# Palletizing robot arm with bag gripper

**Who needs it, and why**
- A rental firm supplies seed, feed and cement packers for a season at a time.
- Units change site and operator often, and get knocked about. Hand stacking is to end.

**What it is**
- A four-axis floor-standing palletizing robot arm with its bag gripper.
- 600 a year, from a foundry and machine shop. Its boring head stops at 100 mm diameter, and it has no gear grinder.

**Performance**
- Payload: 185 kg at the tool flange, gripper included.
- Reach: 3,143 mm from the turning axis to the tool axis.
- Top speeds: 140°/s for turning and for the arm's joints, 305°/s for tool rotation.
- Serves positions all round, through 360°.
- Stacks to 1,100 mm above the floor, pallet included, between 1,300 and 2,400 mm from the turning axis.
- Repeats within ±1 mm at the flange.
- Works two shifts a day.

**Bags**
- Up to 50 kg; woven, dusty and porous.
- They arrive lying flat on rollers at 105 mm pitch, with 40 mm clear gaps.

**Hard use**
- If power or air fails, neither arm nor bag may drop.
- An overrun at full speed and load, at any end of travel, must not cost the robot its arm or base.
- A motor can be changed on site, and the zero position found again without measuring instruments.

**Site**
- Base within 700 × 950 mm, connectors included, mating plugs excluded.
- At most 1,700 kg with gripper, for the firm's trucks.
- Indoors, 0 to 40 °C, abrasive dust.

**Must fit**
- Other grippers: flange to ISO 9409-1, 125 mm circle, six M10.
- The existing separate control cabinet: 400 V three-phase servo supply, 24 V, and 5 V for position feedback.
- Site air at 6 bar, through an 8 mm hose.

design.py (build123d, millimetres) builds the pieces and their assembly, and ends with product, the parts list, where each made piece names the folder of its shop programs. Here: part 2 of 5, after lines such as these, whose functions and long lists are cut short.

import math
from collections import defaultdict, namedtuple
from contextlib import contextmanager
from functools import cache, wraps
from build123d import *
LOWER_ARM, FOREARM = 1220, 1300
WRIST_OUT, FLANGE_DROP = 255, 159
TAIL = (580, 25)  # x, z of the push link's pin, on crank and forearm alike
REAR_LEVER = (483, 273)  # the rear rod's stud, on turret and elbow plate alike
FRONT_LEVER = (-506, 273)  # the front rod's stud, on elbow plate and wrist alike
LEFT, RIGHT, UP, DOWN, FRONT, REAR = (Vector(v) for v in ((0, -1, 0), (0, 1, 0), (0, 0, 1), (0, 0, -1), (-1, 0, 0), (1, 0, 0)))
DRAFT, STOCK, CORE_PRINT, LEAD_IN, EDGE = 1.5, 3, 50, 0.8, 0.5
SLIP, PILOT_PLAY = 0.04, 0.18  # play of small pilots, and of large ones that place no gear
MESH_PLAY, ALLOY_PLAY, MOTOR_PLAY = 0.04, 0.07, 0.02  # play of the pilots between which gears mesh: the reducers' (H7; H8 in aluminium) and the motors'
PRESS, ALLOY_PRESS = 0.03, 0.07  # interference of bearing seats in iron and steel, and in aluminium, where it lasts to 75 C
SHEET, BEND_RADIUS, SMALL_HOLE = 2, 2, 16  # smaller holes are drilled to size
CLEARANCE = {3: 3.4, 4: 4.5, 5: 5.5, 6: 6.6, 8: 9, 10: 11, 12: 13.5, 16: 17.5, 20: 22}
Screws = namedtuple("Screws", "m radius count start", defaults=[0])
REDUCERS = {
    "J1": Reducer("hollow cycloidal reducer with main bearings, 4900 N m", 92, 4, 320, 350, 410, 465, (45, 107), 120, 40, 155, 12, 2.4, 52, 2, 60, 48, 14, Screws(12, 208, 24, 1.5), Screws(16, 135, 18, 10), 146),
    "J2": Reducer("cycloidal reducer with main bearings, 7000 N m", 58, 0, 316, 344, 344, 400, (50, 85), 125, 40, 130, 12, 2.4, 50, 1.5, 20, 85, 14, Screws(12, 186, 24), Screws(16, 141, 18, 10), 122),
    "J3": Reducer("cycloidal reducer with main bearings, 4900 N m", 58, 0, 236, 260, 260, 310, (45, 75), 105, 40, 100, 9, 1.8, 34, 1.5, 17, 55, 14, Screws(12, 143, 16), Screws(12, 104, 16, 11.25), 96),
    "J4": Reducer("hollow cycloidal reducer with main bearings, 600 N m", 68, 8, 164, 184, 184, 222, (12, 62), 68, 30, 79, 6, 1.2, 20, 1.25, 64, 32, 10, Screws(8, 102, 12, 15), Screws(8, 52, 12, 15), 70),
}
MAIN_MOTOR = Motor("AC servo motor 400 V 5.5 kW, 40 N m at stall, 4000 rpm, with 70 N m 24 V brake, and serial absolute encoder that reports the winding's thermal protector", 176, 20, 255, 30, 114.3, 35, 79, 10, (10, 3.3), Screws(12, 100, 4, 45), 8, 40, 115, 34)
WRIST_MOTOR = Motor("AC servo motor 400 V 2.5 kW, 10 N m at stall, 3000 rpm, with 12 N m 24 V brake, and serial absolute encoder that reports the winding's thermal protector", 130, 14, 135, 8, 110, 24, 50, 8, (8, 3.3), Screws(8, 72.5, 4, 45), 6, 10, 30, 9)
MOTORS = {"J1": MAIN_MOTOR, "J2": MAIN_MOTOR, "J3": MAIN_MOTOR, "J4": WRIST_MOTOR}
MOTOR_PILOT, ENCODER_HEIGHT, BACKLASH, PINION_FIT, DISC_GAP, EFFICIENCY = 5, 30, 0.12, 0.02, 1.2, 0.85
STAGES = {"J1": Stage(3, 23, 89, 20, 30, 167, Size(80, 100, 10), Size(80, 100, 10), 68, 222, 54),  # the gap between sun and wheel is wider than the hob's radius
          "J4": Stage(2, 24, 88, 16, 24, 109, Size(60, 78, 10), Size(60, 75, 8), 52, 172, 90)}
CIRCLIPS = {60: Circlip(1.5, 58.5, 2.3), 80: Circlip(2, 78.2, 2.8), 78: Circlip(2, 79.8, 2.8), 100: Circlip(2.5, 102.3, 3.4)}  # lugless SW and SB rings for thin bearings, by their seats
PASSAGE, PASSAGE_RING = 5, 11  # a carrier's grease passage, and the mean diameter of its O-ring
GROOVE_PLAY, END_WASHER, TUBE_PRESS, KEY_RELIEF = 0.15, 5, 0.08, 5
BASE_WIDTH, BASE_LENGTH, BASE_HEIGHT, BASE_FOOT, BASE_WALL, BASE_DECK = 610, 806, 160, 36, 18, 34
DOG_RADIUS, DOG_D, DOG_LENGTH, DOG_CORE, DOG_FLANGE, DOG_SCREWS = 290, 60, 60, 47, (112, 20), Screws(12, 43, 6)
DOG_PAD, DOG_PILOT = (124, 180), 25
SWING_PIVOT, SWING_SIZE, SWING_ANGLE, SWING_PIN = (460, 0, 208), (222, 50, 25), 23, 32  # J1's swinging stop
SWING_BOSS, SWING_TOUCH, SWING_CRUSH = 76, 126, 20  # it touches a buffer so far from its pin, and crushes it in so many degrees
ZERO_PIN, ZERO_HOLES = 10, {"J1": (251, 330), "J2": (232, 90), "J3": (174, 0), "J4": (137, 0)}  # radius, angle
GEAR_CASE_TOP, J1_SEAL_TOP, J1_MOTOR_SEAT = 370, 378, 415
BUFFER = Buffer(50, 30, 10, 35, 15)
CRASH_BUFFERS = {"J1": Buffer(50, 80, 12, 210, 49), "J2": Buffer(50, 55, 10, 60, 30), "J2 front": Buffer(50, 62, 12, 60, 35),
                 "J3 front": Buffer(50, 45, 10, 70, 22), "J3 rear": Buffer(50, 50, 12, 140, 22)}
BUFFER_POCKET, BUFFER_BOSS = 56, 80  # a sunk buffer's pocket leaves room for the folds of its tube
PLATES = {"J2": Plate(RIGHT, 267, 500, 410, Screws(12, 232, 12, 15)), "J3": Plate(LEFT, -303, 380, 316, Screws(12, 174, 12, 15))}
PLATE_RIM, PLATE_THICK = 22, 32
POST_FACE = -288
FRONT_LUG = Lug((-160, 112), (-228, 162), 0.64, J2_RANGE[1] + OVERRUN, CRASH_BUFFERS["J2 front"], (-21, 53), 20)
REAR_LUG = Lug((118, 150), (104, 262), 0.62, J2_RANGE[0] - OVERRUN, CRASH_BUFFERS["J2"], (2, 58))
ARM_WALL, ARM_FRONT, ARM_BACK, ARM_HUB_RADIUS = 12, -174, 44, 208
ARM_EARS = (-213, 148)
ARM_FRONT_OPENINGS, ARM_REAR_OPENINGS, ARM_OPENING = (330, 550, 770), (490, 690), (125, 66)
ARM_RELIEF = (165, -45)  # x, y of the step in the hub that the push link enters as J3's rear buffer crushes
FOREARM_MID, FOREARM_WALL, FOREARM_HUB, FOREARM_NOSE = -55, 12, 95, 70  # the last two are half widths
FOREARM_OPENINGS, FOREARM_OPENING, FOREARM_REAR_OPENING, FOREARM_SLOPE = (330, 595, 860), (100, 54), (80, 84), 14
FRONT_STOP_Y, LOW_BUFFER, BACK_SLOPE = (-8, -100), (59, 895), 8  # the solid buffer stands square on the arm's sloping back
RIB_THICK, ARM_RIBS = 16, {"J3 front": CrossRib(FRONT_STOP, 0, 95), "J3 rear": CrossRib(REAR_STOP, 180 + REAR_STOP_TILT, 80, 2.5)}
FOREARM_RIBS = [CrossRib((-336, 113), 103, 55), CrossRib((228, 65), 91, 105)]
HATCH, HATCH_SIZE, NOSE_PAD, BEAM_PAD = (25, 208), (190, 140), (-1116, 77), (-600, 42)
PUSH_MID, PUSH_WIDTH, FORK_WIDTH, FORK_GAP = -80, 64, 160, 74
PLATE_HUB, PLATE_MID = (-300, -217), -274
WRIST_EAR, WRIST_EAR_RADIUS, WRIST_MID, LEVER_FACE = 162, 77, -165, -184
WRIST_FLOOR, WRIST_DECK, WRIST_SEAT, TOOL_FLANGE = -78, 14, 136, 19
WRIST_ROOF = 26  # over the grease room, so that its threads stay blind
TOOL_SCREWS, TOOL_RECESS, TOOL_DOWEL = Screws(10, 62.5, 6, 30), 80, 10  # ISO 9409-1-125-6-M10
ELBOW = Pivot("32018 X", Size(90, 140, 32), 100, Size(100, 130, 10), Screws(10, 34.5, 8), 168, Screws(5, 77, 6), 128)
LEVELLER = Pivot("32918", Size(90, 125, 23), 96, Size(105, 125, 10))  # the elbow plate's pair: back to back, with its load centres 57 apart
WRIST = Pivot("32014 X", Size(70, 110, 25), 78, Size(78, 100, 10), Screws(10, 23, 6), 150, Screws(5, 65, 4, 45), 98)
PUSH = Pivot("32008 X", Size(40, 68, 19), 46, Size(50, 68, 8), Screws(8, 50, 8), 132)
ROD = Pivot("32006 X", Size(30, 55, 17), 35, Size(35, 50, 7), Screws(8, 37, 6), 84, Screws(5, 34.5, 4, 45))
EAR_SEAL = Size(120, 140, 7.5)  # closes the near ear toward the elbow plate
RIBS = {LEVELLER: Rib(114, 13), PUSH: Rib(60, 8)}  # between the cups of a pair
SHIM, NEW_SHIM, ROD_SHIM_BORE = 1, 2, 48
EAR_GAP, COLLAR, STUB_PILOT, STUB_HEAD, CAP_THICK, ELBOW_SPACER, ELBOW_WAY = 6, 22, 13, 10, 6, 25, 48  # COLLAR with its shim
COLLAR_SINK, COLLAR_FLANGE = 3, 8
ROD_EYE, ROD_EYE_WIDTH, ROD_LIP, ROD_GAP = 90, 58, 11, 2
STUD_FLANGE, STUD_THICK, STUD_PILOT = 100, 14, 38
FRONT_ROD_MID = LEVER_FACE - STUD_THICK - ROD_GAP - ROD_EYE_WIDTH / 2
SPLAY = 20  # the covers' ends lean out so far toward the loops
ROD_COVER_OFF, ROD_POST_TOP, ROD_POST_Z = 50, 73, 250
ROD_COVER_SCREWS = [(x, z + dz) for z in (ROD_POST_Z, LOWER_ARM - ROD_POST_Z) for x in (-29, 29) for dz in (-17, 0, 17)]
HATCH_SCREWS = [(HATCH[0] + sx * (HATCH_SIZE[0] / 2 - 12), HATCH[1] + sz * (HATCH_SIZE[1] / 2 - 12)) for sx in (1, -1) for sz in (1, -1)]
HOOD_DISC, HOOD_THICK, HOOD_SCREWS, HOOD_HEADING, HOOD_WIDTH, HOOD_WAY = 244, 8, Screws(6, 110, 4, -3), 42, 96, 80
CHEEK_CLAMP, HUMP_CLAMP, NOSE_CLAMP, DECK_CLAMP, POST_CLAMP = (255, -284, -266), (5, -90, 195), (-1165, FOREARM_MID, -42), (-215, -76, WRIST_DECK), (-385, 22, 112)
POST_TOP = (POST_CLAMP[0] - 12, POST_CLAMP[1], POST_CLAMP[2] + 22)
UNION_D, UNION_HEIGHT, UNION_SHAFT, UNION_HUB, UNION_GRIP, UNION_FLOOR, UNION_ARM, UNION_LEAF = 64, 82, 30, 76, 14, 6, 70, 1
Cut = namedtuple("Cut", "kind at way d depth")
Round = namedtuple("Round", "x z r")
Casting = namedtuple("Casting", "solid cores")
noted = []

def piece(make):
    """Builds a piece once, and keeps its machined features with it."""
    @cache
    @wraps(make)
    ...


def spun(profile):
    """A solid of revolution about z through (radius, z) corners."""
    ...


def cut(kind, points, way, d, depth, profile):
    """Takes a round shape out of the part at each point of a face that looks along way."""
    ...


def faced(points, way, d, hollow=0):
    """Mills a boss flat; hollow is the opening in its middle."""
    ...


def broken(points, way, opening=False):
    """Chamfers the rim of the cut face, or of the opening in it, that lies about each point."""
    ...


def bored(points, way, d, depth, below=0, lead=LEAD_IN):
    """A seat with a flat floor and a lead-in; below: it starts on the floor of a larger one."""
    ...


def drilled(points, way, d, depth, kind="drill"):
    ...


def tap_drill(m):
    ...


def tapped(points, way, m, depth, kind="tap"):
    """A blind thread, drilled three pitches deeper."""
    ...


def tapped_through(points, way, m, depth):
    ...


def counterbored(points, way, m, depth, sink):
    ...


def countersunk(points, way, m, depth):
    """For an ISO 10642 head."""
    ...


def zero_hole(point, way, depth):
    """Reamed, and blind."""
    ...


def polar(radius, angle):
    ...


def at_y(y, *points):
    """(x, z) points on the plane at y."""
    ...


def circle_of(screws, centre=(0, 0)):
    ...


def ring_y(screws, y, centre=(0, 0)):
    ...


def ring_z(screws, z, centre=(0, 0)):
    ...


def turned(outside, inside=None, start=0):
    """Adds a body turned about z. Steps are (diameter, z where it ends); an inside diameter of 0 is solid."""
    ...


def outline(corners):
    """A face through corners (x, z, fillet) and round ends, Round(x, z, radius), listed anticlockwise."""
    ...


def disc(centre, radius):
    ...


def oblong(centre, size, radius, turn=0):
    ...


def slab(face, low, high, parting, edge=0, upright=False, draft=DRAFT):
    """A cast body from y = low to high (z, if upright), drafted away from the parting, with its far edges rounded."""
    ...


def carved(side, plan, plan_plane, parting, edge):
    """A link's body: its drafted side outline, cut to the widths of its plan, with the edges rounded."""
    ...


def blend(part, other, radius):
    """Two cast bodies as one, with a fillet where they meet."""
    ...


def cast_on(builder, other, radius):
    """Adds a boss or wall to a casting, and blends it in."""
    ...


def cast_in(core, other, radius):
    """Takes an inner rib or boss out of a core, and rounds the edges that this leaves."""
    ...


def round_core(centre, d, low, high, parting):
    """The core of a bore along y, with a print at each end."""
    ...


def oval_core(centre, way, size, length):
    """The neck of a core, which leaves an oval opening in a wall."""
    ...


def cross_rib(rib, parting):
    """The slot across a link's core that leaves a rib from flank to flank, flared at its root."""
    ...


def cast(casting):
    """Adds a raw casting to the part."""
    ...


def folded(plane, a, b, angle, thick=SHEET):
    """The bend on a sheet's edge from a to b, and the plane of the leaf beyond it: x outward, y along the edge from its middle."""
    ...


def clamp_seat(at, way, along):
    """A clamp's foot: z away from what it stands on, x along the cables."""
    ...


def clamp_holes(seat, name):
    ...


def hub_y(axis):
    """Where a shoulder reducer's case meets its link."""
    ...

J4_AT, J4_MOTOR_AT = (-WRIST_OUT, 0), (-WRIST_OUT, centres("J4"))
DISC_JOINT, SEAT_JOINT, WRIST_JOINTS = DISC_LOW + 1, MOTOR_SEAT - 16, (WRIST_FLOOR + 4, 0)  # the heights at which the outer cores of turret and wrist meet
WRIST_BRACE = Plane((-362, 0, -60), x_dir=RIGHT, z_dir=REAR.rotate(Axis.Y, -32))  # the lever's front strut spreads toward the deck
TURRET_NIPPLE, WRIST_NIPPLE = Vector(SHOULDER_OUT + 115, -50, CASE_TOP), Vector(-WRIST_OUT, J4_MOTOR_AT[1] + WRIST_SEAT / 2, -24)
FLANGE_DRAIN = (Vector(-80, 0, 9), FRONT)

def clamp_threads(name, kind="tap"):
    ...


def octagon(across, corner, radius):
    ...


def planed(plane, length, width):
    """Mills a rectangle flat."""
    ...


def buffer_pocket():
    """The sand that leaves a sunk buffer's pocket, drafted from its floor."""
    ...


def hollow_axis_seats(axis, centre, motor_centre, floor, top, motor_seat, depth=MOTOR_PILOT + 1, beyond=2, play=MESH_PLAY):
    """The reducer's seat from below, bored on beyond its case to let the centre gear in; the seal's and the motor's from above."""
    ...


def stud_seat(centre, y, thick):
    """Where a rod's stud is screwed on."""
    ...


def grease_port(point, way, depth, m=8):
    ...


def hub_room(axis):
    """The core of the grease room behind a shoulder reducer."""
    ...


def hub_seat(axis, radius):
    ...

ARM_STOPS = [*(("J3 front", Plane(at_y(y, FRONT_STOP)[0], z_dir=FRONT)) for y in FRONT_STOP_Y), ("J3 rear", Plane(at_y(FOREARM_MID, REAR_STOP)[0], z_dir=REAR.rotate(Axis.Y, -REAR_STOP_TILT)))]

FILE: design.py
LOW_SEAT = Plane(at_y(FOREARM_MID, LOW_BUFFER)[0], z_dir=REAR.rotate(Axis.Y, BACK_SLOPE))


def hub_relief(wall, radius):
    """The step in the hub's rim, or the one that a wall leaves behind it in the core."""
    x, y = ARM_RELIEF
    return slab(oblong((x - wall + 45, 0), (94, 400), 30), y - 70, y + wall, y - 70, radius)


@cache
def lower_arm_casting():
    w, gap = ARM_WALL, FOREARM_HUB + EAR_GAP
    side = [(ARM_FRONT, 20, 40), (ARM_BACK, 20, 40), (ARM_BACK, 780, 300), (86, 1080, 300), Round(0, LOWER_ARM, 90), (ARM_FRONT, 990, 120)]
    plan = [(-92, -20, 0), (118, -20, 0), (118, 1400, 0), (-204, 1400, 0), (-204, 1085, 200), (-192, 925, 60), (-112, 775, 60), (-112, 340, 200), (-92, 200, 200)]
    boss = spun([(0, -34), (18, -34), (BUFFER_BOSS / 2, -12), (BUFFER_BOSS / 2, 30), (0, 30)])
    with BuildPart() as arm:
        add(blend(carved(side, plan, Plane.YZ, 0, 20), slab(disc((0, 0), ARM_HUB_RADIUS), -106, hub_y("J2") + STOCK, 0, (10, 2)), 3))
        cast_on(arm, slab(disc((0, LOWER_ARM), ELBOW.cap / 2 + 10), ARM_EARS[0] - STOCK, ARM_EARS[1] + STOCK, 0, 2), 3)
        cast_on(arm, slab(outline([(*FRONT_LUG.root, 10), (-150, 235, 10), (-186, 235, 12), (*FRONT_LUG.tip, 12)]), -55, 90, 0, 6), 8)
        cast_on(arm, slab(outline([(20, 170, 10), (*REAR_LUG.root, 10), (*REAR_LUG.tip, 12), (20, 300, 10)]), -60, 90, 0, 6), 8)
        add(hub_relief(0, 6), mode=Mode.SUBTRACT)
    with BuildPart() as hub_core:
        add(slab(disc((0, 0), ARM_HUB_RADIUS - 18), -90, 60, 0, 14))
        cast_in(hub_core, hub_relief(16, 20), 5)
    with BuildPart() as room:
        add(carved([(ARM_FRONT + w, 60, 30), (ARM_BACK - w, 60, 30), (ARM_BACK - w, 780, 300), (70, 1055, 30), (-130, 1055, 70), (ARM_FRONT + w, 985, 100)],
                   [(-92 + w, -20, 0), (56, -20, 0), (56, 190, 40), (118 - w, 260, 40), (118 - w, 1400, 0), (-204 + w, 1400, 0), (-192 + w, 928, 50), (-112 + w, 778, 70), (-112 + w, 340, 200), (-92 + w, 200, 200)], Plane.YZ, 0, 12))
        for stop, rib in ARM_RIBS.items():
            backing = cross_rib(rib, 0)
            for seat in [seat for name, seat in ARM_STOPS if name == stop]:
                backing = blend(backing, seat.location * boss, 6)
            cast_in(room, backing, rib.fillet)
        add(hub_core.part)
        add(slab(outline([(-140, 133, 10), (-190, 170, 12), (-165, 212, 12), (-140, 212, 10)]), -32, 42, 0, 8))  # the core follows the front lug
        add([oval_core((ARM_FRONT + 30, 0, z), FRONT, ARM_OPENING, 70) for z in ARM_FRONT_OPENINGS])
        add([oval_core((ARM_BACK - 30, 0, z), REAR, ARM_OPENING, 70) for z in ARM_REAR_OPENINGS])
        add(Solid.make_cylinder(18, 34, LOW_SEAT.offset(-34)), mode=Mode.SUBTRACT)
    with BuildPart() as fork:  # its floor is bevelled at both ends, to let the forearm crush the buffers
        add(slab(outline([(-190, 1000, 10), (-112, 1075, 40), (62, 1075, 12), (82, 1008, 10), (130, 1008, 10), (130, 1350, 10), (-190, 1350, 10)]), FOREARM_MID - gap, FOREARM_MID + gap, 0, 5))
        add(round_core((0, LOWER_ARM), ELBOW.seal.outside + 2, *ARM_EARS, 0))
    return Casting(arm.part - hub_room("J2") - [seat.location * buffer_pocket() for _, seat in ARM_STOPS], [room.part, fork.part])


def ear_seat(pivot, centre, face, way, half, boss, press, capped=True):
    """The seats of bearing and seal in one ear of a fork; half is the half width of the link between the ears."""
    depth = abs(face - FOREARM_MID) - half - COLLAR
    faced(at_y(face, centre), way, boss, pivot.seal.outside - 24)
    broken(at_y(face, centre), way)
    bored(at_y(face, centre), way, pivot.bearing.outside - press, depth)
    bored(at_y(face, centre), way, pivot.seal.outside, COLLAR - EAR_GAP + 1, depth, 0)
    if capped:
        tapped(ring_y(pivot.cap_screws, face, centre), way, 5, 12)


@piece
def make_lower_arm():
    with BuildPart() as arm:
        cast(lower_arm_casting())
        hub_seat("J2", ARM_HUB_RADIUS - 2)
        for face, way in zip(ARM_EARS, (LEFT, RIGHT)):
            ear_seat(ELBOW, (0, LOWER_ARM), face, way, FOREARM_HUB, ELBOW.cap + 20, PRESS, way == RIGHT)
        zero_hole(at_y(118, polar(*ZERO_HOLES["J2"]))[0], RIGHT, 15)
        for name, seat in ARM_STOPS:
            tapped([seat.origin], seat.z_dir, CRASH_BUFFERS[name].m, 20, "jig tap")
        tapped([LOW_SEAT.origin], LOW_SEAT.z_dir, BUFFER.m, 20, "jig tap")
    return arm.part


def fork_outline(side, grow=0):
    """The gap for the push link's eye, deeper on the side (1: above) where the link folds in."""
    corners = [(-78 - grow, -120 - grow, 10), (105 + grow, -120 - grow, 10), (105 + grow, 165 + grow, 10), (-140 - grow, 165 + grow, 10), (-140 - grow, 32 - grow, 10), (-78 - grow, -18 - grow, 20)]
    return outline([(TAIL[0] + x, TAIL[1] + side * z, r) for x, z, r in corners[::side]])


def fork_core(parting, side):
    return slab(fork_outline(side), PUSH_MID - FORK_GAP / 2, PUSH_MID + FORK_GAP / 2, parting, 5)


def fork_seat():
    y = PUSH_MID - FORK_WIDTH / 2
    faced(at_y(y, TAIL), LEFT, PUSH.cap + 12)
    broken(at_y(y, TAIL), LEFT)
    for way in (LEFT, RIGHT):
        bored(at_y(PUSH_MID + way.Y * FORK_WIDTH / 2, TAIL), way, PUSH.seal.bore, (FORK_WIDTH - FORK_GAP) / 2 + 1)
    tapped(ring_y(PUSH.screws, y, TAIL), LEFT, 8, 18)


CRANK_HUB_RADIUS, CRANK_MID = 162, -130


@cache
def crank_casting():
    near, far = PUSH_MID - FORK_WIDTH / 2, PUSH_MID + FORK_WIDTH / 2
    with BuildPart() as crank:
        add(slab(outline([(0, -154, 20), (250, -160, 500), Round(*TAIL, 66), (300, -35, 300), (60, 130, 20)]), near + 2, -113, CRANK_MID, 9))
        add(slab(disc((0, 0), CRANK_HUB_RADIUS), hub_y("J3") - STOCK, -110, CRANK_MID, (2, 8)))
        add(slab(outline([(425, -62, 16), Round(*TAIL, 62), (425, 8, 16)]), CRANK_MID, far - 2, CRANK_MID, 9))
        add(slab(outline([(215, -135, 16), (450, -50, 16), (450, 5, 16), (305, -52, 200), (225, -40, 16)]), CRANK_MID, -85, CRANK_MID, 10))
        add(slab(disc(TAIL, PUSH.cap / 2 + 4), near - STOCK, far, CRANK_MID, (2, 8)))
        add(slab(outline([(-8, 140, 5), (70, 120, 5), (52, 188, 10), (-8, 208, 8)]), near + 4, -116, CRANK_MID, 4))  # lug
    return Casting(crank.part - hub_room("J3"), [fork_core(CRANK_MID, 1)])


@piece
def make_crank():
    with BuildPart() as crank:
        cast(crank_casting())
        hub_seat("J3", CRANK_HUB_RADIUS)
        zero_hole(at_y(PUSH_MID - FORK_WIDTH / 2 + 2, polar(*ZERO_HOLES["J3"]))[0], LEFT, 15)
        fork_seat()
    return crank.part


PUSH_EYES = [(0, 0), (0, LOWER_ARM)]


@cache
def push_link_casting():
    half, top = PUSH_WIDTH / 2, LOWER_ARM
    panel = [(20, 128, 12), (88, 96, 12), (172, 232, 260), (172, top / 2 - 22, 12), (68, top / 2 - 22, 12), (68, 232, 200)]
    with BuildPart() as link:
        add(slab(outline([Round(0, 0, 52), (188, 225, 330), (188, top - 225, 330), Round(0, top, 52), (52, top - 235, 260), (52, 235, 260)]), 2 - half, half - 2, 0, 7))
        add([slab(disc(eye, 58), -half - STOCK, half + STOCK, 0, 2) for eye in PUSH_EYES])
        for face in (outline(panel), outline([(x, top - z, r) for x, z, r in panel[::-1]])):
            add([slab(face, -half, -14, -half, 6, draft=6), slab(face, 14, half, half, 6, draft=6)], mode=Mode.SUBTRACT)
    return Casting(link.part, [round_core(eye, RIBS[PUSH].bore, -half, half, 0) for eye in PUSH_EYES])


def pair_seat(pivot, centres, near, middle, far, press):
    """The seats of two cups that stand back to back on a rib; near, middle and far are y."""
    rib = RIBS[pivot]
    for face, way in ((near, LEFT), (far, RIGHT)):
        bored(at_y(face, *centres), way, pivot.bearing.outside - press, abs(face - middle) - rib.width / 2)
    bored(at_y(near, *centres), LEFT, rib.bore, rib.width + 0.5, middle - near - rib.width / 2, 0)


@piece
def make_push_link():
    half = PUSH_WIDTH / 2
    with BuildPart() as link:
        cast(push_link_casting())
        faced(at_y(half, *PUSH_EYES), RIGHT, 120)
        faced(at_y(-half, *PUSH_EYES), LEFT, 120)
        pair_seat(PUSH, PUSH_EYES, -half, 0, half, PRESS)
    return link.part


BEAM = Plane((-FOREARM, FOREARM_MID, -48), x_dir=REAR.rotate(Axis.Y, -FOREARM_SLOPE), z_dir=UP.rotate(Axis.Y, -FOREARM_SLOPE))  # along the forearm's beam
HATCH_Y = FOREARM_MID + FOREARM_HUB


@cache
def forearm_casting():
    w, mid, hub, nose = FOREARM_WALL, FOREARM_MID, FOREARM_HUB - 3, FOREARM_NOSE - 3
    near, far = PUSH_MID - FORK_WIDTH / 2, PUSH_MID + FORK_WIDTH / 2
    side = [Round(-FOREARM, 0, 64), (-1080, -66, 200), (-195, 132, 130), Round(0, 0, 112), (128, 50, 50), (430, 56, 200), Round(*TAIL, 64), (265, 298, 260), (-240, 314, 450), (-1165, 62, 200)]
    plan = [(-1400, mid - nose, 0), (-330, mid - nose - 5, 300), (-150, mid - hub, 300), (300, mid - hub, 300), (470, near + 2, 300), (700, near + 2, 0),
            (700, far - 2, 0), (420, far - 2, 200), (200, mid + hub, 200), (-150, mid + hub, 300), (-330, mid + nose + 5, 300), (-1400, mid + nose, 0)]
    with BuildPart() as arm:
        add(carved(side, plan, Plane.XY, mid, 16))
        add(slab(disc((0, 0), ELBOW.flange / 2 + 9), mid - FOREARM_HUB - STOCK, mid + FOREARM_HUB + STOCK, mid, 2))
        add(slab(disc((-FOREARM, 0), WRIST.flange / 2 + 7), mid - FOREARM_NOSE - STOCK, mid + FOREARM_NOSE + STOCK, mid, 1))
        add(slab(disc(TAIL, PUSH.cap / 2 + 5), near - STOCK, far, mid, (2, 8)))
        add(slab(oblong(HATCH, HATCH_SIZE, 14), HATCH_Y - 8, HATCH_Y + STOCK, mid))
        add(slab(oblong(NOSE_PAD, (44, 20), 4, FOREARM_SLOPE), mid - 50, mid + 50, mid, 3))  # pad behind the cables' slot
        add(slab(oblong(BEAM_PAD, (34, 16), 4, FOREARM_SLOPE), mid - 48, mid + 48, mid, 2))  # pad under the beam
    with BuildPart() as room:
        add(carved([(-1235, -52, 20), (-1082, -54, 190), (-190, 145, 142), Round(0, 0, 98), (116, 62, 40), (440, 70, 20), (440, 170, 20), (261, 286, 250), (-238, 302, 440), (-1164, 50, 200), (-1235, 50, 20)],
                   [(x, y + (w if y < mid else -w), r) for x, y, r in plan], Plane.XY, mid, 8))
        for rib in FOREARM_RIBS:
            cast_in(room, cross_rib(rib, mid), rib.fillet)
        for pad, inward, size in ((NOSE_PAD, -15, (26, 26)), (BEAM_PAD, 14, (20, 16))):  # the core follows the pads
            add(slab(Pos(*polar(inward, FOREARM_SLOPE + 90)) * oblong(pad, size, 7, FOREARM_SLOPE), mid - 42, mid + 42, mid, 4))
        add([slab(disc((0, 0), 56), mid - 110, mid - 50, mid - 110, 8), slab(disc((0, 0), 56), mid + 50, mid + 110, mid + 110, 8)], mode=Mode.SUBTRACT)
        add(slab(oblong(HUMP_CLAMP[::2], (58, 38), 10, 45), mid - 110, HUMP_CLAMP[1], mid - 110), mode=Mode.SUBTRACT)
        add([oval_core(BEAM.from_local_coords((x, 0, -135)), BEAM.z_dir, FOREARM_OPENING, 270) for x in FOREARM_OPENINGS])
        extrude(Plane.YZ.offset(60) * oblong((mid, -12), FOREARM_REAR_OPENING, 22), 95)
        add(slab(oblong(HATCH, (HATCH_SIZE[0] - 44, HATCH_SIZE[1] - 30), 28), mid + 60, HATCH_Y + 30, mid))
        add(slab(outline([(-1400, -100, 10), (-1275, -100, 10), (-1250, -45, 10), (-1142, -45, 10), (-1142, 110, 10), (-1400, 110, 10)]), mid - 28, mid + 28, mid, 4))  # the cables leave by the nose
        add(slab(oblong(NOSE_CLAMP[:2], (40, 60), 8), -70, NOSE_CLAMP[2], -70, 0, True), mode=Mode.SUBTRACT)
    return Casting(arm.part, [room.part, fork_core(mid, -1)])


@piece
def make_forearm():
    with BuildPart() as arm:
        cast(forearm_casting())
        for way in (RIGHT, LEFT):
            for pivot, centre, half, wall in ((ELBOW, (0, 0), FOREARM_HUB, 45), (WRIST, (-FOREARM, 0), FOREARM_NOSE, 42)):
                y = FOREARM_MID + way.Y * half
                faced(at_y(y, centre), way, pivot.flange + 18)
                bored(at_y(y, centre), way, pivot.flange + 1, COLLAR_SINK, lead=0)
                bored(at_y(y, centre), way, pivot.bearing.bore + SLIP, STUB_PILOT - COLLAR_SINK, COLLAR_SINK)
                tapped_through(ring_y(pivot.screws, y - way.Y * STUB_PILOT, centre), way, 10, wall - STUB_PILOT)
        bored([(0, FOREARM_MID - FOREARM_HUB, 0)], LEFT, ELBOW_WAY, 34, STUB_PILOT)
        fork_seat()
        planed(Plane((HATCH[0], HATCH_Y, HATCH[1]), x_dir=REAR, z_dir=RIGHT), HATCH_SIZE[0] + 4, HATCH_SIZE[1] + 4)
        tapped_through(at_y(HATCH_Y, *HATCH_SCREWS), RIGHT, 6, 16)
        for name in ("hump", "nose"):
            clamp_threads(name, "jig tap")
    return arm.part


@cache
def elbow_plate_casting():
    out, back = PLATE_HUB
    side = [Round(*FRONT_LEVER, 66), Round(0, 0, 134), (190, -15, 300), Round(*REAR_LEVER, 62), (110, 160, 200), (-70, 150, 200)]
    plan = [(-650, out + 3, 0), (150, out + 3, 300), (400, POST_FACE + 4, 300), (650, POST_FACE + 4, 0), (650, -236, 0), (420, -236, 300), (140, back, 300), (-140, back, 100), (-280, -261, 100), (-650, -261, 0)]
    with BuildPart() as plate:
        add(carved(side, plan, Plane.XY, PLATE_MID, 7))
        add(slab(outline([(-462, 205, 12), (-152, -38, 10), (-135, 55, 130), (-82, 128, 10), (-420, 285, 12)]), out, out + 18, out, 5, draft=6), mode=Mode.SUBTRACT)
        add(slab(outline([(150, -10, 12), (440, 205, 12), (400, 272, 12), (105, 135, 12)]), -258, back + 2, back + 2, 6, draft=5), mode=Mode.SUBTRACT)
        add(slab(outline([(-235, 28, 12), Round(0, 0, 118), (88, 138, 12), (-70, 132, 150), (-195, 186, 12)]), -264, back + 2, back + 2, 6, draft=3), mode=Mode.SUBTRACT)
        cast_on(plate, slab(disc((0, 0), 88), PLATE_MID, back + STOCK, PLATE_MID, 2), 6)
        add(slab(disc((0, 0), HOOD_DISC / 2 + 2), out - STOCK, PLATE_MID, PLATE_MID, 1))
        add(slab(disc(FRONT_LEVER, STUD_FLANGE / 2 + 5), out - STOCK, PLATE_MID, PLATE_MID, 2))
        add(slab(disc(REAR_LEVER, STUD_FLANGE / 2 + 3), POST_FACE - STOCK, PLATE_MID, PLATE_MID, 2))
    return Casting(plate.part, [round_core((0, 0), RIBS[LEVELLER].bore, out, back, PLATE_MID)])


PLATE_PAIR = COLLAR + ELBOW.bearing.width + ELBOW_SPACER + LEVELLER.bearing.width + RIBS[LEVELLER].width / 2  # its middle, from the forearm's side


@piece
def make_elbow_plate():
    out, back = PLATE_HUB
    with BuildPart() as plate:
        cast(elbow_plate_casting())
        faced([(0, out, 0)], LEFT, HOOD_DISC + 8, 96)
        faced([(0, back, 0)], RIGHT, 180, 96)
        broken([(0, out, 0)], LEFT)
        broken([(0, back, 0)], RIGHT)
        pair_seat(LEVELLER, [(0, 0)], out, FOREARM_MID - FOREARM_HUB - PLATE_PAIR, back, ALLOY_PRESS)
        tapped(ring_y(HOOD_SCREWS, out), LEFT, 6, 15)
        stud_seat(FRONT_LEVER, out, 40)
        stud_seat(REAR_LEVER, POST_FACE, 53)
    return plate.part


def rod_casting(eyes, depth, width):
    """A levelling rod: two eyes and a shank with a flute in each flank, which a rib crosses near each eye."""
    half = ROD_EYE_WIDTH / 2
    middle, length = (Vector(eyes[0]) + Vector(eyes[1])) / 2, math.dist(*eyes)
    turn = 90 * (eyes[1][0] == 0)
    with BuildPart() as rod:
        add(slab(oblong(tuple(middle), (length, depth), 12, turn), -width / 2, width / 2, 0, 5))
        for eye in eyes:
            cast_on(rod, slab(Pos(*eye) * Rot(0, 0, turn + 90) * disc((0, 0), ROD_EYE / 2), -half - STOCK, half + STOCK, 0, 2), 6)
        for along, long in ((0, length - 300), (length / 2 - 100, 72), (100 - length / 2, 72)):
            flute = oblong(tuple(middle + Vector(polar(along, turn))), (long, depth - 20), 10, turn)
            add([slab(flute, -width / 2 - 1, 8 - width / 2, -width, 4, draft=8), slab(flute, width / 2 - 8, width / 2 + 1, width, 4, draft=8)], mode=Mode.SUBTRACT)
    return Casting(rod.part, [round_core(eye, ROD.seal.outside, -half, half, 0) for eye in eyes])


def rod_eye(eye, way):
    y = way.Y * ROD_EYE_WIDTH / 2
    for side in (-1, 1):
        faced(at_y(side * y, eye), way * side, ROD_EYE + 4)
        broken(at_y(side * y, eye), way * side)
    bored(at_y(y, eye), way, ROD.bearing.outside - PRESS, ROD_EYE_WIDTH - ROD_LIP)
    bored(at_y(-ROD_EYE_WIDTH / 2, eye), LEFT, ROD.seal.outside, ROD_LIP + 0.5, (ROD_EYE_WIDTH - ROD_LIP) * (way == LEFT), 0)
    tapped(ring_y(ROD.cap_screws, y, eye), way, 5, 12)

@cache
def rear_rod_casting():
    plain = rod_casting(PUSH_EYES, 50, 40)
    with BuildPart() as rod:
        add(plain.solid)
        for z in (ROD_POST_Z, LOWER_ARM - ROD_POST_Z):
            add(slab(oblong((0, z), (82, 60), 8), -22, 10, 0, 3))
            add([slab(oblong((x, z), (18, 52), 6), -ROD_POST_TOP - STOCK, -15, 0) for x in (-29, 29)])
    return Casting(rod.part, plain.cores)


@piece
def make_rear_rod():
    with BuildPart() as rod:
        cast(rear_rod_casting())
        for eye in PUSH_EYES:
            rod_eye(eye, LEFT)
        faced(at_y(-ROD_POST_TOP, (0, ROD_POST_Z), (0, LOWER_ARM - ROD_POST_Z)), LEFT, 94)
        tapped(at_y(-ROD_POST_TOP, *ROD_COVER_SCREWS), LEFT, 6, 13)
    return rod.part


@cache
def front_rod_casting():
    return rod_casting([(0, 0), (-FOREARM, 0)], 44, 36)


@piece
def make_front_rod():
    with BuildPart() as rod:
        cast(front_rod_casting())
        rod_eye((0, 0), RIGHT)
        rod_eye((-FOREARM, 0), LEFT)
    return rod.part


@cache
def wrist_casting():
    out, back, gap = LEVER_FACE + 2, -148, FOREARM_NOSE + EAR_GAP
    with BuildPart() as lever:
        add(slab(outline([Round(*FRONT_LEVER, 64), (-470, 70, 300), (-365, WRIST_FLOOR + 2, 14), (0, WRIST_FLOOR + 2, 14), (0, 62, 14), (-125, 66, 150)]), out, back, WRIST_MID, 6))
        for window in ([(-505, 185, 16), (-398, 22, 8), (-388, 172, 12), (-335, 172, 5), (-440, 256, 14)], [(-298, 50, 14), (-140, 50, 8), (-298, 164, 14)]):
            add([slab(outline(window), out - 1, WRIST_MID, out - 1), slab(outline(window), WRIST_MID, back + 1, back + 1)], mode=Mode.SUBTRACT)
        for pocket in ([(-350, -58, 8), (-310, -58, 8), (-310, 4, 6), (-294, 4, 6), (-294, -58, 8), (-228, -58, 8), (-228, 26, 8), (-392, 26, 8)], [(-212, -58, 8), (-95, -58, 8), (-95, 26, 8), (-212, 26, 8)]):
            add(slab(outline(pocket), out - 1, WRIST_MID - 1, out - 1, 4, draft=5), mode=Mode.SUBTRACT)
        add(slab(disc(FRONT_LEVER, STUD_FLANGE / 2 + 5), LEVER_FACE - STOCK, back + 2, WRIST_MID, 1))
        add(block((-600, -400), (-200, 0), (FRONT_LEVER[1] + 61, 400)), mode=Mode.SUBTRACT)  # a flat for the fixture
    with BuildPart() as wrist:
        add(lever.part)
        cast_on(wrist, slab(disc((0, 0), WRIST_EAR_RADIUS + 1), FOREARM_MID - WRIST_EAR - STOCK, FOREARM_MID - gap, WRIST_MID, 2), 5)
        add(slab(disc((0, 0), WRIST_EAR_RADIUS + 1), FOREARM_MID + gap, FOREARM_MID + WRIST_EAR + STOCK, 50, 2))
        add(slab(outline([(-220, WRIST_FLOOR + 2, 10), (0, WRIST_FLOOR + 2, 10), (0, 55, 10), (-130, 5, 100), (-220, 5, 10)]), 38, 62, 50, 6))
        add(slab(outline([(-360, -160, 8), (-100, -160, 8), (-100, 50, 8), (-360, 50, 8)]), WRIST_JOINTS[0], WRIST_FLOOR + 22, WRIST_FLOOR, 4, True))
        add(slab(outline([(-340, -156, 8), (-165, -156, 8), (-165, -50, 8), (-340, -50, 8)]), WRIST_DECK - 18, WRIST_DECK - 2, WRIST_FLOOR, 4, True, 0))
        add(slab(disc(J4_AT, 121), WRIST_FLOOR - STOCK, WRIST_DECK + STOCK, WRIST_JOINTS[1], 2, True))
        cast_on(wrist, slab(disc(J4_MOTOR_AT, 62), WRIST_FLOOR + 12, -10, 0, 14, True), 5)
        add(slab(oblong(J4_MOTOR_AT, (WRIST_SEAT, WRIST_SEAT), 14), WRIST_DECK - 34, WRIST_DECK + STOCK, WRIST_JOINTS[1], (5, 0), True))
        add(slab(disc((WRIST_NIPPLE.X, WRIST_NIPPLE.Z), 14), WRIST_NIPPLE.Y - 20, WRIST_NIPPLE.Y, 0, draft=0))
        add(slab(oblong(POST_TOP[:2], (24, 54), 6), WRIST_FLOOR + 20, POST_TOP[2], 0, 4, True, 0))
        add(slab(oblong((POST_CLAMP[0] + 4, POST_CLAMP[1]), (40, 44), 6), WRIST_FLOOR + 24, WRIST_DECK - 4, 0, 4, True, 0))
        extrude(WRIST_BRACE * (outline([(-160, 0, 4), (-35, 0, 4), (-135, 300, 20), (-160, 300, 4)]) - outline([(-138, 40, 8), (-78, 40, 8), (-118, 150, 8), (-138, 150, 8)])), 16)
    with BuildPart() as room:
        add(slab(disc(J4_AT, REDUCERS["J4"].pilot / 2 - STOCK), WRIST_FLOOR - CORE_PRINT, WRIST_FLOOR + 20, 0, 0, True))
        add(slab(disc(J4_AT, 95), WRIST_FLOOR + 15, WRIST_DECK - WRIST_ROOF, WRIST_FLOOR, 6, True))
        add(slab(disc(J4_AT, 57), WRIST_FLOOR + 15, WRIST_DECK - 16, WRIST_FLOOR, 3, True))
        add(slab(disc(J4_AT, 31), WRIST_DECK - 20, WRIST_DECK + CORE_PRINT, WRIST_FLOOR, 0, True))
        add(slab(disc(J4_MOTOR_AT, 44), WRIST_FLOOR + 24, WRIST_DECK + CORE_PRINT, WRIST_FLOOR, 0, True))
    return Casting(wrist.part, [room.part, slab(disc((0, 0), WRIST.seal.outside / 2 - STOCK), FOREARM_MID - WRIST_EAR - 25, FOREARM_MID + WRIST_EAR + 25, FOREARM_MID, draft=1.1)])


@piece
def make_wrist_housing():
    unit = REDUCERS["J4"]
    with BuildPart() as wrist:
        cast(wrist_casting())
        faced([(*J4_AT, WRIST_FLOOR)], DOWN, 244, 170)
        tapped(ring_z(unit.case_screws, WRIST_FLOOR, J4_AT), DOWN, 8, 17)
        faced([(*J4_AT, WRIST_DECK)], UP, 244, 50)
        faced([(*J4_MOTOR_AT, WRIST_DECK)], UP, 190, 70)
        broken([(*J4_AT, WRIST_FLOOR)], DOWN)
        broken([(*J4_AT, WRIST_DECK)], UP)
        hollow_axis_seats("J4", J4_AT, J4_MOTOR_AT, WRIST_FLOOR, WRIST_DECK, WRIST_DECK, beyond=10, play=ALLOY_PLAY)
        tapped(ring_z(WRIST_MOTOR.screws, WRIST_DECK, J4_MOTOR_AT), UP, 8, 18)
        for way in (RIGHT, LEFT):
            ear_seat(WRIST, (0, 0), FOREARM_MID + way.Y * WRIST_EAR, way, FOREARM_NOSE, 2 * WRIST_EAR_RADIUS + 6, ALLOY_PRESS)
        stud_seat(FRONT_LEVER, LEVER_FACE, 39)
        drilled(ring_y(ROD.screws, LEVER_FACE, FRONT_LEVER), LEFT, tap_drill(8), 39)
        clamp_threads("deck")
        clamp_threads("post", "jig tap")
        tapped(about(J4_AT, [(UNION_ARM, 0)], WRIST_DECK), UP, 5, 13)
        drilled(about(J4_AT, [polar(*ZERO_HOLES["J4"])], WRIST_FLOOR + 4), DOWN, ZERO_PIN, 18, "ream")
        grease_port(WRIST_NIPPLE, RIGHT, 27)
    return wrist.part


@cache
def motor_plate_casting(axis):
    """z = 0 is the motor's face, and the pilot lies below."""
    plate = PLATES[axis]
    with BuildPart() as blank:
        add(slab(disc((0, 0), plate.diameter / 2), -PLATE_RIM - STOCK, -3, -PLATE_RIM - STOCK, 4, True))
        add(slab(disc((0, 0), REDUCERS[axis].carrier_screws.radius + 26), -8, STOCK, -PLATE_RIM, 2, True))
        if axis == "J2":
            revolve(Plane.XZ * outline([(170, 0, 0), (174, -8, 4), (204, -8, 4), (208, 0, 0)]), Axis.Z, mode=Mode.SUBTRACT)  # the hollow inside its rim
        add(slab(disc((0, 0), plate.pilot / 2 + STOCK + 1), -PLATE_THICK - 2 * STOCK, -PLATE_RIM - STOCK, 0, 0, True))
    return Casting(blank.part, [slab(disc((0, 0), 36), -PLATE_THICK - 30, 30, -PLATE_RIM - STOCK, 0, True)])


CARRIER_SINK = {"J2": 9, "J3": 13}
PLATE_SINK = 5


@piece
def make_motor_plate(axis):
    plate, unit, back = PLATES[axis], REDUCERS[axis], -PLATE_THICK - STOCK
    with BuildPart() as part:
        cast(motor_plate_casting(axis))
        faced([(0, 0, 0)], UP, 2 * unit.carrier_screws.radius + 56, 66)
        bored([(0, 0, 0)], UP, MAIN_MOTOR.pilot + MOTOR_PLAY, MOTOR_PILOT + 1)
        tapped(ring_z(MAIN_MOTOR.screws, 0), UP, 12, 19)
        counterbored(ring_z(unit.carrier_screws, 0), UP, unit.carrier_screws.m, PLATE_THICK + 1, CARRIER_SINK[axis])
        counterbored(ring_z(plate.screws, -3), UP, 12, PLATE_RIM, PLATE_SINK)
        radius, angle = ZERO_HOLES[axis]
        gauge, *jacks = ring_z(Screws(10, radius, 4, -plate.way.Y * angle), -3)
        drilled([gauge], UP, ZERO_PIN + 2, PLATE_RIM - 3)
        tapped_through(jacks, UP, 10, PLATE_RIM - 3)  # for forcing screws
        if axis == "J2":
            tapped([p for side in (1, -1) for p in ring_z(Screws(8, radius, 2, 7 * side), -3)], UP, 8, 10, "jig tap")  # for the user's brackets
        grease_port((-unit.port, 0, 0), UP, 15)
        drilled([(-unit.port, 0, -PLATE_THICK)], DOWN, PASSAGE, PLATE_THICK - 15)
        faced([(0, 0, back)], DOWN, plate.pilot + 12, 66)
        r, high = (plate.pilot - PILOT_PLAY) / 2, -back - PLATE_RIM
        cut("spigot", [(0, 0, back)], DOWN, (2 * r, plate.diameter + 4), high, [(r - LEAD_IN, 0), (plate.diameter / 2 + 2, 0), (plate.diameter / 2 + 2, -high), (r, -high), (r, -LEAD_IN)])
        bored([(0, 0, back)], DOWN, unit.carrier + MESH_PLAY, STOCK)
        broken([(0, 0, 0)], UP)
        broken([(0, 0, -PLATE_RIM)], DOWN)
    return part.part


# ================================================================ gears, and the bought reducers and motors
@cache
def gear_face(module, teeth):
    """Involute teeth of 20 degrees, one of them on +x."""
    pitch = module * teeth / 2
    base, root, tip = pitch * math.cos(math.radians(20)), pitch - 1.25 * module, pitch + module
    foot = max(base, root)

    def half_angle(r):
        involute = lambda radius: math.tan(a := math.acos(min(base / radius, 1))) - a
        return math.degrees((math.pi * module / 2 - BACKLASH) / (2 * pitch) + involute(pitch) - involute(r))

    edges = []
    for k in range(teeth):
        spot = lambda r, side, tooth=k: polar(r, 360 * tooth / teeth + side * half_angle(r))
        for side in (-1, 1):
            edges.append(Edge.make_three_point_arc(spot(foot, side), spot((foot + tip) / 2, side), spot(tip, side)))
            if foot > root:
                edges.append(Edge.make_line(spot(root, side), spot(foot, side)))
        edges += [Edge.make_line(spot(tip, -1), spot(tip, 1)), Edge.make_line(spot(root, 1), spot(root, -1, k + 1))]
    face = Face(Wire(edges))
    return face if face.normal_at().Z > 0 else -face


def tip_d(module, teeth):
    return module * (teeth + 2)


def hobbed(module, teeth, low, high):
    """Cuts the teeth in a turned blank."""
    extrude(Pos(0, 0, low) * (disc((0, 0), tip_d(module, teeth) / 2 + 1) - gear_face(module, teeth)), high - low, dir=UP, mode=Mode.SUBTRACT)
    noted.append(Cut("teeth", (low, high), None, module, teeth))


def keyway(bore, key, low, high):
    """DIN 6885, toward +x."""
    extrude(Pos(bore / 4 + key[1] / 2, 0, low) * Face.make_rect(bore / 2 + key[1], key[0]), high - low, mode=Mode.SUBTRACT)
    noted.append(Cut("keyway", (low, high), None, key[0], bore / 2 + key[1]))


def tube(outside, inside, low, high, at=(0, 0)):
    return Pos(*at) * spun([(inside / 2, low), (outside / 2, low), (outside / 2, high), (inside / 2, high)])


def block(x, y, z):
    """A box between (low, high) on each axis."""
    return Solid.make_box(x[1] - x[0], y[1] - y[0], z[1] - z[0], Plane((x[0], y[0], z[0])))


O_RING_CORD, O_RING_GROOVE, TUBE_GROOVE_Z = 3, (4.2, 2.4), 4


def o_ring_groove(mean, z, at=(0, 0)):
    """A face groove from z upward; the ring lies on its outer wall."""
    add(tube(mean + O_RING_CORD, mean + O_RING_CORD - 2 * O_RING_GROOVE[0], z, z + O_RING_GROOVE[1], at), mode=Mode.SUBTRACT)


def o_rings(axis):
    """The mean diameters of the O-rings at motor, carrier (on a hollow axis, round the cable tube) and case."""
    unit = REDUCERS[axis]
    return round(MOTORS[axis].pilot) + 9, unit.bore - 2 if axis in STAGES else 2 * unit.port - 20, unit.pilot + 6


def crank_centres(unit, start=0):
    return circle_of(Screws(0, unit.module * (unit.sun + unit.planet) / 2, 3, start))


def disc_layers(unit):
    """Where the two cycloid discs begin, meet and end."""
    return round(0.32 * unit.height), round(0.32 * unit.height) + round(0.19 * unit.height), round(0.32 * unit.height) + 2 * round(0.19 * unit.height)


def ball_rows(unit, play=0):
    low, _, high = disc_layers(unit)
    return [Pos(0, 0, z) * Solid.make_torus(unit.carrier / 2, unit.height / 18 + play) for z in (low - unit.height / 12, high + unit.height / 12)]


@piece
def make_reducer_case(axis):
    unit = REDUCERS[axis]
    (low, _, high), (under, face) = disc_layers(unit), unit.flange_z
    inner, foot = unit.carrier / 2 + 0.1, under if axis == "J4" else 5
    with BuildPart() as case:
        add(spun([(inner, foot), (unit.skirt / 2, foot), (unit.skirt / 2, under), (unit.flange / 2 - 1, under), (unit.flange / 2, under + 1), (unit.flange / 2, face), (unit.pilot / 2, face), (unit.pilot / 2, unit.height - 1),
                  (unit.pilot / 2 - 1, unit.height), (inner, unit.height), (inner, high), (unit.pin_radius, high), (unit.pin_radius, low), (inner, low)]))
        add([tube(unit.pin_d, 0, low, high, p) for p in circle_of(Screws(0, unit.pin_radius, unit.pins))])
        add(ball_rows(unit, 0.05), mode=Mode.SUBTRACT)
        o_ring_groove(o_rings(axis)[2], face - O_RING_GROOVE[1])
        if axis == "J1":
            tapped(ring_z(unit.case_screws, face), UP, 12, 30)
        else:
            drilled(ring_z(unit.case_screws, face), UP, CLEARANCE[unit.case_screws.m], face - under)
    return case.part


@piece
def make_reducer_carrier(axis):
    unit = REDUCERS[axis]
    low, _, high = disc_layers(unit)
    with BuildPart() as carrier:
        add([tube(unit.carrier, unit.bore, 0, low - 0.2), tube(unit.carrier, unit.bore, high + 0.2, unit.height)])
        add([tube(unit.eccentric - 2 * unit.throw - 1, 0, low - 1, high + 1, p) for p in crank_centres(unit, 60)])
        add(ball_rows(unit))
        add([tube(unit.eccentric * 0.6 + 0.1, 0, low / 3, unit.height, p) for p in crank_centres(unit)], mode=Mode.SUBTRACT)
        if unit.recess:
            drilled([(0, 0, 0)], DOWN, unit.bore + 12, unit.recess)
        else:
            o_ring_groove(o_rings(axis)[1], 0)
        drilled([(-unit.port, 0, 0)], DOWN, PASSAGE, low)
        o_ring_groove(PASSAGE_RING, 0, (-unit.port, 0))
        tapped(ring_z(unit.carrier_screws, 0), DOWN, unit.carrier_screws.m, round(1.5 * unit.carrier_screws.m) + 3)
    return carrier.part


@piece
def make_crankshaft(axis):
    """Two eccentrics, and the planet on its end."""
    unit = REDUCERS[axis]
    low, middle, high = disc_layers(unit)
    with BuildPart() as crank:
        add(tube(unit.eccentric * 0.6, 0, low / 3 + 0.5, unit.height + 3))
        add([tube(unit.eccentric, 0, low, middle - 0.1, (unit.throw, 0)), tube(unit.eccentric, 0, middle + 0.1, high, (-unit.throw, 0))])
        extrude(Pos(0, 0, unit.height + 2) * gear_face(unit.module, unit.planet), unit.width)
    return crank.part


@piece
def make_cycloid_disc(axis):
    unit = REDUCERS[axis]
    low, middle, _ = disc_layers(unit)
    n, spots = unit.pins, []
    for k in range(12 * (n - 1)):
        t = 360 * k / (12 * (n - 1))
        pin = Vector(polar(unit.pin_radius, t)) - Vector(polar(unit.throw, n * t))
        normal = Vector(polar(unit.pin_radius, t)) - Vector(polar(n * unit.throw, n * t))
        spots.append(pin - normal.normalized() * (unit.pin_d / 2 + 0.2))
    with BuildPart() as wheel:
        lobes = [Edge.make_spline((spots + spots[:1])[k:k + 13]) for k in range(0, len(spots), 12)]
        extrude(Face(Wire(lobes)), middle - low - 0.1 - DISC_GAP / 2, dir=UP)
        drilled([(0, 0, 0)], DOWN, unit.bore + 2 * unit.throw + 1, middle)
        drilled(crank_centres(unit) + crank_centres(unit, 60), DOWN, unit.eccentric + 0.1, middle)
    return wheel.part


def motor_sockets(motor):
    """The mouths of the power, brake and encoder sockets, and the way they face."""
    side = -motor.square / 2
    if motor == WRIST_MOTOR:
        return {"power": (Vector(0, side - 10, 100), LEFT), "encoder": (Vector(0, 22, motor.length + motor.cap + ENCODER_HEIGHT + 2), UP)}
    return {"power": (Vector(0, side - 14, 205), LEFT), "brake": (Vector(0, side - 10, 70), LEFT), "encoder": (Vector(0, -56, motor.length + motor.cap + 16), LEFT)}


SOCKET_D = {"power": 28, "brake": 16, "encoder": 22}


def motor_socket(motor, name, length):
    at, way = motor_sockets(motor)[name]
    add(Plane(at, z_dir=way) * tube(SOCKET_D[name], 0, -length, 0))


@piece
def make_motor(motor):
    """Flange, stator and brake housing; z = 0 is the flange's face, and the shaft points to -z."""
    across, rotor = motor.square - 4, 0.55 * motor.square
    with BuildPart() as stator:
        extrude(octagon(motor.square, motor.square / 14, 5), motor.plate)
        extrude(octagon(across, 0.295 * across, 6), motor.length)
        for z in (0.2 * motor.length, 0.68 * motor.length):
            extrude(Pos(0, 0, z) * (disc((0, 0), across) - octagon(across - 2, 0.295 * across, 6)), 1.5, dir=UP, mode=Mode.SUBTRACT)
        add(tube(motor.pilot, 0, -MOTOR_PILOT, 0))
        add([tube(rotor + 1, 0, 30, motor.length - 14), tube(motor.shaft + 5.1, 0, -MOTOR_PILOT, motor.length)], mode=Mode.SUBTRACT)
        add(tube(rotor + 2, motor.shaft + 12, 0.7 * motor.length, motor.length - 24))  # the brake's magnet
        drilled(ring_z(motor.screws, 0), DOWN, CLEARANCE[motor.screws.m], motor.plate)
        o_ring_groove(round(motor.pilot) + 9, 0)
        for name in motor_sockets(motor).keys() - {"encoder"}:
            motor_socket(motor, name, 20)
    return stator.part


@piece
def make_rotor(motor):
    """Shaft with its key, magnet drum and brake disc."""
    rotor = 0.55 * motor.square
    with BuildPart() as shaft:
        add([tube(motor.shaft, 0, -motor.shaft_length, 0), tube(motor.shaft + 5, 0, -motor.collar, motor.length - 1)])
        add([tube(rotor, 0, 30.2, 0.7 * motor.length - 3), tube(rotor - 4, 0, motor.length - 23.8, motor.length - 14.2)])
        add(block((0, motor.shaft / 2 + motor.key[1] - 0.3), (-motor.key[0] / 2, motor.key[0] / 2), (-motor.shaft_length + 4, -motor.collar - 6)))
        tapped([(0, 0, -motor.shaft_length)], DOWN, motor.end_thread, 4 * motor.end_thread)
    return shaft.part


@piece
def make_encoder(motor):
    across = motor.square - 8 if motor == MAIN_MOTOR else 100
    with BuildPart() as cap:
        add(slab(octagon(across, 0.29 * across, 14), motor.length, motor.length + motor.cap, 0, 6, True))
        add(slab(oblong((0, 0), (78, 84), 20), motor.length + 2, motor.length + motor.cap + ENCODER_HEIGHT, 0, 6, True, 3))
        motor_socket(motor, "encoder", 20)
    return cap.part


def motor_height(axis):
    """The motor's face above the carrier's."""
    return {"J1": J1_MOTOR_SEAT - BASE_HEIGHT, "J4": WRIST_DECK + FLANGE_DROP - TOOL_FLANGE}.get(axis, -PLATE_THICK)


def wheel_low(axis):
    """Where the large wheel of a centre gear begins, above the carrier's face."""
    return REDUCERS[axis].height + REDUCERS[axis].width + 3 + STAGES[axis].gap


def pinion_end(axis):
    """The pinion's far end, from the motor's face."""
    if axis in STAGES:
        return wheel_low(axis) - 3 - motor_height(axis)
    return motor_height(axis) - REDUCERS[axis].height - REDUCERS[axis].width - 4


@piece
def make_pinion(axis):
    """Keyed to the motor's shaft, and drawn against its collar by one screw."""
    motor, end = MOTORS[axis], pinion_end(axis)
    bore = motor.shaft + PINION_FIT
    with BuildPart() as pinion:
        if axis in STAGES:
            module, teeth, width = STAGES[axis].module, STAGES[axis].pinion, STAGES[axis].width + 5
            turned([(tip_d(module, teeth), end + width), (motor.shaft + 19, -motor.collar)], [(bore, -motor.collar)], end)
            keyway(motor.shaft, motor.key, end, -motor.collar)
        else:
            module, teeth, width, floor = REDUCERS[axis].module, REDUCERS[axis].sun, REDUCERS[axis].width + 6, -motor.shaft_length - 2
            turned([(tip_d(module, teeth), end + width), (math.floor(module * (teeth - 3)), floor - 8), (53, -motor.collar)],
                   [(CLEARANCE[8], floor), (motor.shaft + 8, floor + KEY_RELIEF), (bore, -motor.collar)], end)  # the keyway is slotted into an undercut
            keyway(motor.shaft, motor.key, floor + 2, -motor.collar)
        hobbed(module, teeth, end, end + width)
    return pinion.part


def circlip_step(seat, z):
    return CIRCLIPS[seat].groove, z + CIRCLIPS[seat].thick + GROOVE_PLAY


@piece
def make_centre_gear(axis):
    """The motor turns its wheel, and its sun turns the planets; it runs on the cable tube."""
    unit, stage, low = REDUCERS[axis], STAGES[axis], wheel_low(axis)
    sun, seat, clip = unit.height + 1, stage.bearing.outside, stage.seat + 2 * stage.bearing.width
    with BuildPart() as gear:
        turned([(tip_d(unit.module, unit.sun), low - stage.gap), (math.floor(unit.module * (unit.sun - 3)), low), (tip_d(stage.module, stage.wheel), low + stage.width), (seat + 22, clip + 6)],
               [(unit.bore - 1, stage.seat), (seat - PRESS, clip), circlip_step(seat, clip), (seat - PRESS, clip + 6)], sun)
        hobbed(stage.module, stage.wheel, low, low + stage.width)
        hobbed(unit.module, unit.sun, sun, low - stage.gap)
    return gear.part


@piece
def make_cable_tube(axis):
    """Pressed into the carrier over an O-ring; its collar is trapped under the carrier."""
    unit, stage = REDUCERS[axis], STAGES[axis]
    seat, shoulder = stage.bearing.bore, stage.seat
    clip, tight, groove = shoulder + 2 * stage.bearing.width, unit.bore + TUBE_PRESS, unit.recess + TUBE_GROOVE_Z
    with BuildPart() as guide:
        turned([(unit.bore + 11, unit.recess), (tight, groove), (o_rings(axis)[1] - O_RING_CORD, groove + O_RING_GROOVE[0]), (tight, disc_layers(unit)[0] - 2),
                (seat + 4, shoulder), (seat, clip), circlip_step(seat, clip), (seat, stage.tube_length)],
               [(stage.tube_bore, stage.tube_length)], unit.recess - 4)
    return guide.part


@piece
def make_tool_flange():
    """z = 0 is the tool's face."""
    with BuildPart() as part:
        turned([(160, TOOL_FLANGE), (REDUCERS["J4"].bore + 12 - SLIP, TOOL_FLANGE + 4)], [(TOOL_RECESS, 6), (STAGES["J4"].tube_bore, TOOL_FLANGE + 4)])
        counterbored(ring_z(REDUCERS["J4"].carrier_screws, 0), DOWN, 8, TOOL_FLANGE, 11)
        tapped_through(ring_z(TOOL_SCREWS, 0), DOWN, 10, TOOL_FLANGE)
        drilled([(TOOL_SCREWS.radius, 0, 0)], DOWN, TOOL_DOWEL, TOOL_FLANGE, "ream")
        drilled([(-REDUCERS["J4"].port, 0, TOOL_FLANGE)], UP, PASSAGE, TOOL_FLANGE - FLANGE_DRAIN[0].Z - 1)
        grease_port(*FLANGE_DRAIN, 13)
    return part.part


# ================================================================ pivots
def stub_length(pivot, long=False):
    return COLLAR + pivot.bearing.width + long * (ELBOW_SPACER + 2 * LEVELLER.bearing.width + RIBS[LEVELLER].width) + STUB_HEAD


@piece
def make_stub_shaft(pivot, long=False):
    """Screwed to the forearm's side at z = 0; its pilot stays off the pocket's floor, so its head clamps cones, collar and shim. The long one is hollow and carries the elbow plate too."""
    end = stub_length(pivot, long)
    with BuildPart() as stub:
        turned([(pivot.bearing.bore, end - STUB_HEAD), (pivot.bearing.bore + 15, end)], [(ELBOW_WAY, end)] if pivot == ELBOW else None, 1.5 - STUB_PILOT)
        counterbored(ring_z(pivot.screws, end), UP, 10, (end + STUB_PILOT) / (1 + long), STUB_HEAD)
        if long:
            drilled(ring_z(pivot.screws, 1.5 - STUB_PILOT), DOWN, CLEARANCE[10], (end + STUB_PILOT) / 2 + 1)
    return stub.part


@piece
def make_collar(pivot):
    """Its flange passes the seal's seat and lies in a recess of the forearm's side, which is at z = 0; the seal runs on its neck."""
    with BuildPart() as collar:
        turned([(pivot.flange, COLLAR_FLANGE - COLLAR_SINK), (pivot.land, COLLAR - SHIM)], [(pivot.bearing.bore + 0.1, COLLAR - SHIM)], -COLLAR_SINK)
    return collar.part


@piece
def make_ring(outside, inside, length):
    """A spacer or end washer."""
    with BuildPart() as ring:
        turned([(outside, length)], [(inside, length)])
    return ring.part


@piece
def make_elbow_spacer():
    """Between the near ear's cone and the elbow plate's; the seal of each runs on it."""
    with BuildPart() as spacer:
        turned([(EAR_SEAL.bore, 11), (LEVELLER.seal.bore, ELBOW_SPACER)], [(ELBOW.bearing.bore + 0.1, ELBOW_SPACER)])
    return spacer.part


@piece
def make_cap(pivot):
    """Closes a bearing's bore at z = 0; on the rods its spigot presses the cups through the shim."""
    spigot = ROD_EYE_WIDTH - ROD_LIP - 2 * ROD.bearing.width - SHIM if pivot == ROD else 6
    with BuildPart() as cap:
        turned([(pivot.bearing.outside - PILOT_PLAY, 0), (pivot.cap, CAP_THICK)], [(pivot.bearing.outside - 7, 3), (0, CAP_THICK)], -spigot)
        countersunk(ring_z(pivot.cap_screws, CAP_THICK), UP, 5, CAP_THICK)
    return cap.part


def stud_shoulder(through):
    return FRONT_ROD_MID - ROD_EYE_WIDTH / 2 + ROD_LIP - PLATE_HUB[0] if through else STUD_THICK + ROD_GAP + ROD_LIP


@piece
def make_stud(through=False):
    """Carries a rod's eye. z = 0 is the face that it is screwed to; the front one passes through the elbow plate."""
    shoulder = stud_shoulder(through)
    end = shoulder + 2 * ROD.bearing.width - 0.5
    with BuildPart() as stud:
        if through:
            turned([(STUD_FLANGE, 0), (STUD_PILOT - SLIP, shoulder - ROD_LIP - ROD_GAP), (ROD.land, shoulder), (ROD.bearing.bore, end)], None, -STUD_THICK)
            counterbored(ring_z(ROD.screws, -STUD_THICK), DOWN, 8, STUD_THICK, 8)
        else:
            turned([(STUD_PILOT - SLIP, 0), (STUD_FLANGE, STUD_THICK), (ROD.land, shoulder), (ROD.bearing.bore, end)], None, -25)
            counterbored(ring_z(ROD.screws, STUD_THICK), UP, 8, STUD_THICK, 8)
        tapped([(0, 0, end)], UP, 10, 23)
    return stud.part


PUSH_SHOULDER = FORK_WIDTH / 2 - RIBS[PUSH].width / 2 - PUSH.bearing.width
SLEEVE_LENGTH, SLEEVE_FLOOR = 46, 12


@piece
def make_push_pin():
    end = math.floor(FORK_WIDTH - PUSH_SHOULDER + SLEEVE_LENGTH - SLEEVE_FLOOR - 2)
    with BuildPart() as pin:
        turned([(PUSH.cap, 0), (PUSH.seal.bore - SLIP, PUSH_SHOULDER), (PUSH.bearing.bore, end)], None, -STUD_THICK)
        counterbored(ring_z(PUSH.screws, -STUD_THICK), DOWN, 8, STUD_THICK, 8)
        tapped([(0, 0, end)], UP, 12, 24)
    return pin.part


@piece
def make_push_sleeve():
    """Carries the pin's end in the far ear, and clamps the cones and their spacer."""
    with BuildPart() as sleeve:
        turned([(PUSH.seal.bore - SLIP, SLEEVE_LENGTH)], [(CLEARANCE[12], SLEEVE_FLOOR), (PUSH.bearing.bore + SLIP, SLEEVE_LENGTH)])
    return sleeve.part


# ================================================================ J1's stop
@piece
def make_dog():
    """Hangs under the turret's front; z = 0 is the turret's face."""
    with BuildPart() as dog:
        turned([(DOG_D - SLIP, 0), DOG_FLANGE, (DOG_D, DOG_LENGTH)], None, -DOG_PILOT)
        counterbored(ring_z(DOG_SCREWS, DOG_FLANGE[1]), UP, DOG_SCREWS.m, DOG_FLANGE[1], DOG_SCREWS.m)
    return dog.part


@piece
def make_swing():
    """The dog carries it across to the far buffer, so that J1 turns a little more than once round."""
    length, width, thick = SWING_SIZE
    with BuildPart() as swing:
        extrude(outline([(-length, width / 2, 6), (-length, -width / 2, 6), (-55, -width / 2, 30), Round(0, 0, SWING_BOSS / 2), (-55, width / 2, 30)]), thick)
        drilled([(0, 0, 0)], DOWN, SWING_PIN + 5, thick)
    return swing.part


@piece
def make_swing_pin():
    with BuildPart() as pin:
        turned([(SWING_PIN + 0.05, 0), (SWING_PIN + 4.5, SWING_SIZE[2] + 1), (SWING_PIN + 14, SWING_SIZE[2] + 6)], None, -42)
    return pin.part


# ================================================================ sheet covers
ROD_COVER_PAD, ROD_COVER_END, ROD_COVER_HALF = 66, 96, 39


def rod_cover_end():
    """The bends and leaves of the cover's upper half, about the rod's middle: strip, ramp, pad and splayed end."""
    rise, run = (2 * BEND_RADIUS + SHEET) * (1 - math.cos(math.radians(SPLAY))), (2 * BEND_RADIUS + SHEET) * math.sin(math.radians(SPLAY))
    ramp = (ROD_POST_TOP - ROD_COVER_OFF - rise) / math.sin(math.radians(SPLAY))
    strip = LOWER_ARM / 2 - ROD_POST_Z - ROD_COVER_PAD / 2 - ramp * math.cos(math.radians(SPLAY)) - run
    plane, leaves = Plane((0, -ROD_COVER_OFF, 0), x_dir=UP, z_dir=LEFT), []
    for length, narrow, wide, angle in ((strip, 21, 21, SPLAY), (ramp, 21, ROD_COVER_HALF, -SPLAY), (ROD_COVER_PAD, ROD_COVER_HALF, ROD_COVER_HALF, SPLAY)):
        bend, beyond = folded(plane, (length, -wide), (length, wide), angle)
        leaves.append((plane, [(0, -narrow), (length, -wide), (length, wide), (0, narrow)], bend))
        plane = beyond
    return strip, leaves, plane


def under(plane, x):
    """A clamp's seat on the inner face of a sheet."""
    return clamp_seat(plane.from_local_coords((x, 0, 0)), -plane.z_dir, plane.x_dir)


def clamp_slots(seat):
    drilled(clamp_holes(seat, "Conduit clamp"), seat.z_dir, CLEARANCE[6], SHEET)


def rod_cover_seats():
    seat = under(rod_cover_end()[2], ROD_COVER_END - 16)
    return Plane(Rot(0, 180, 0) * seat.location), seat
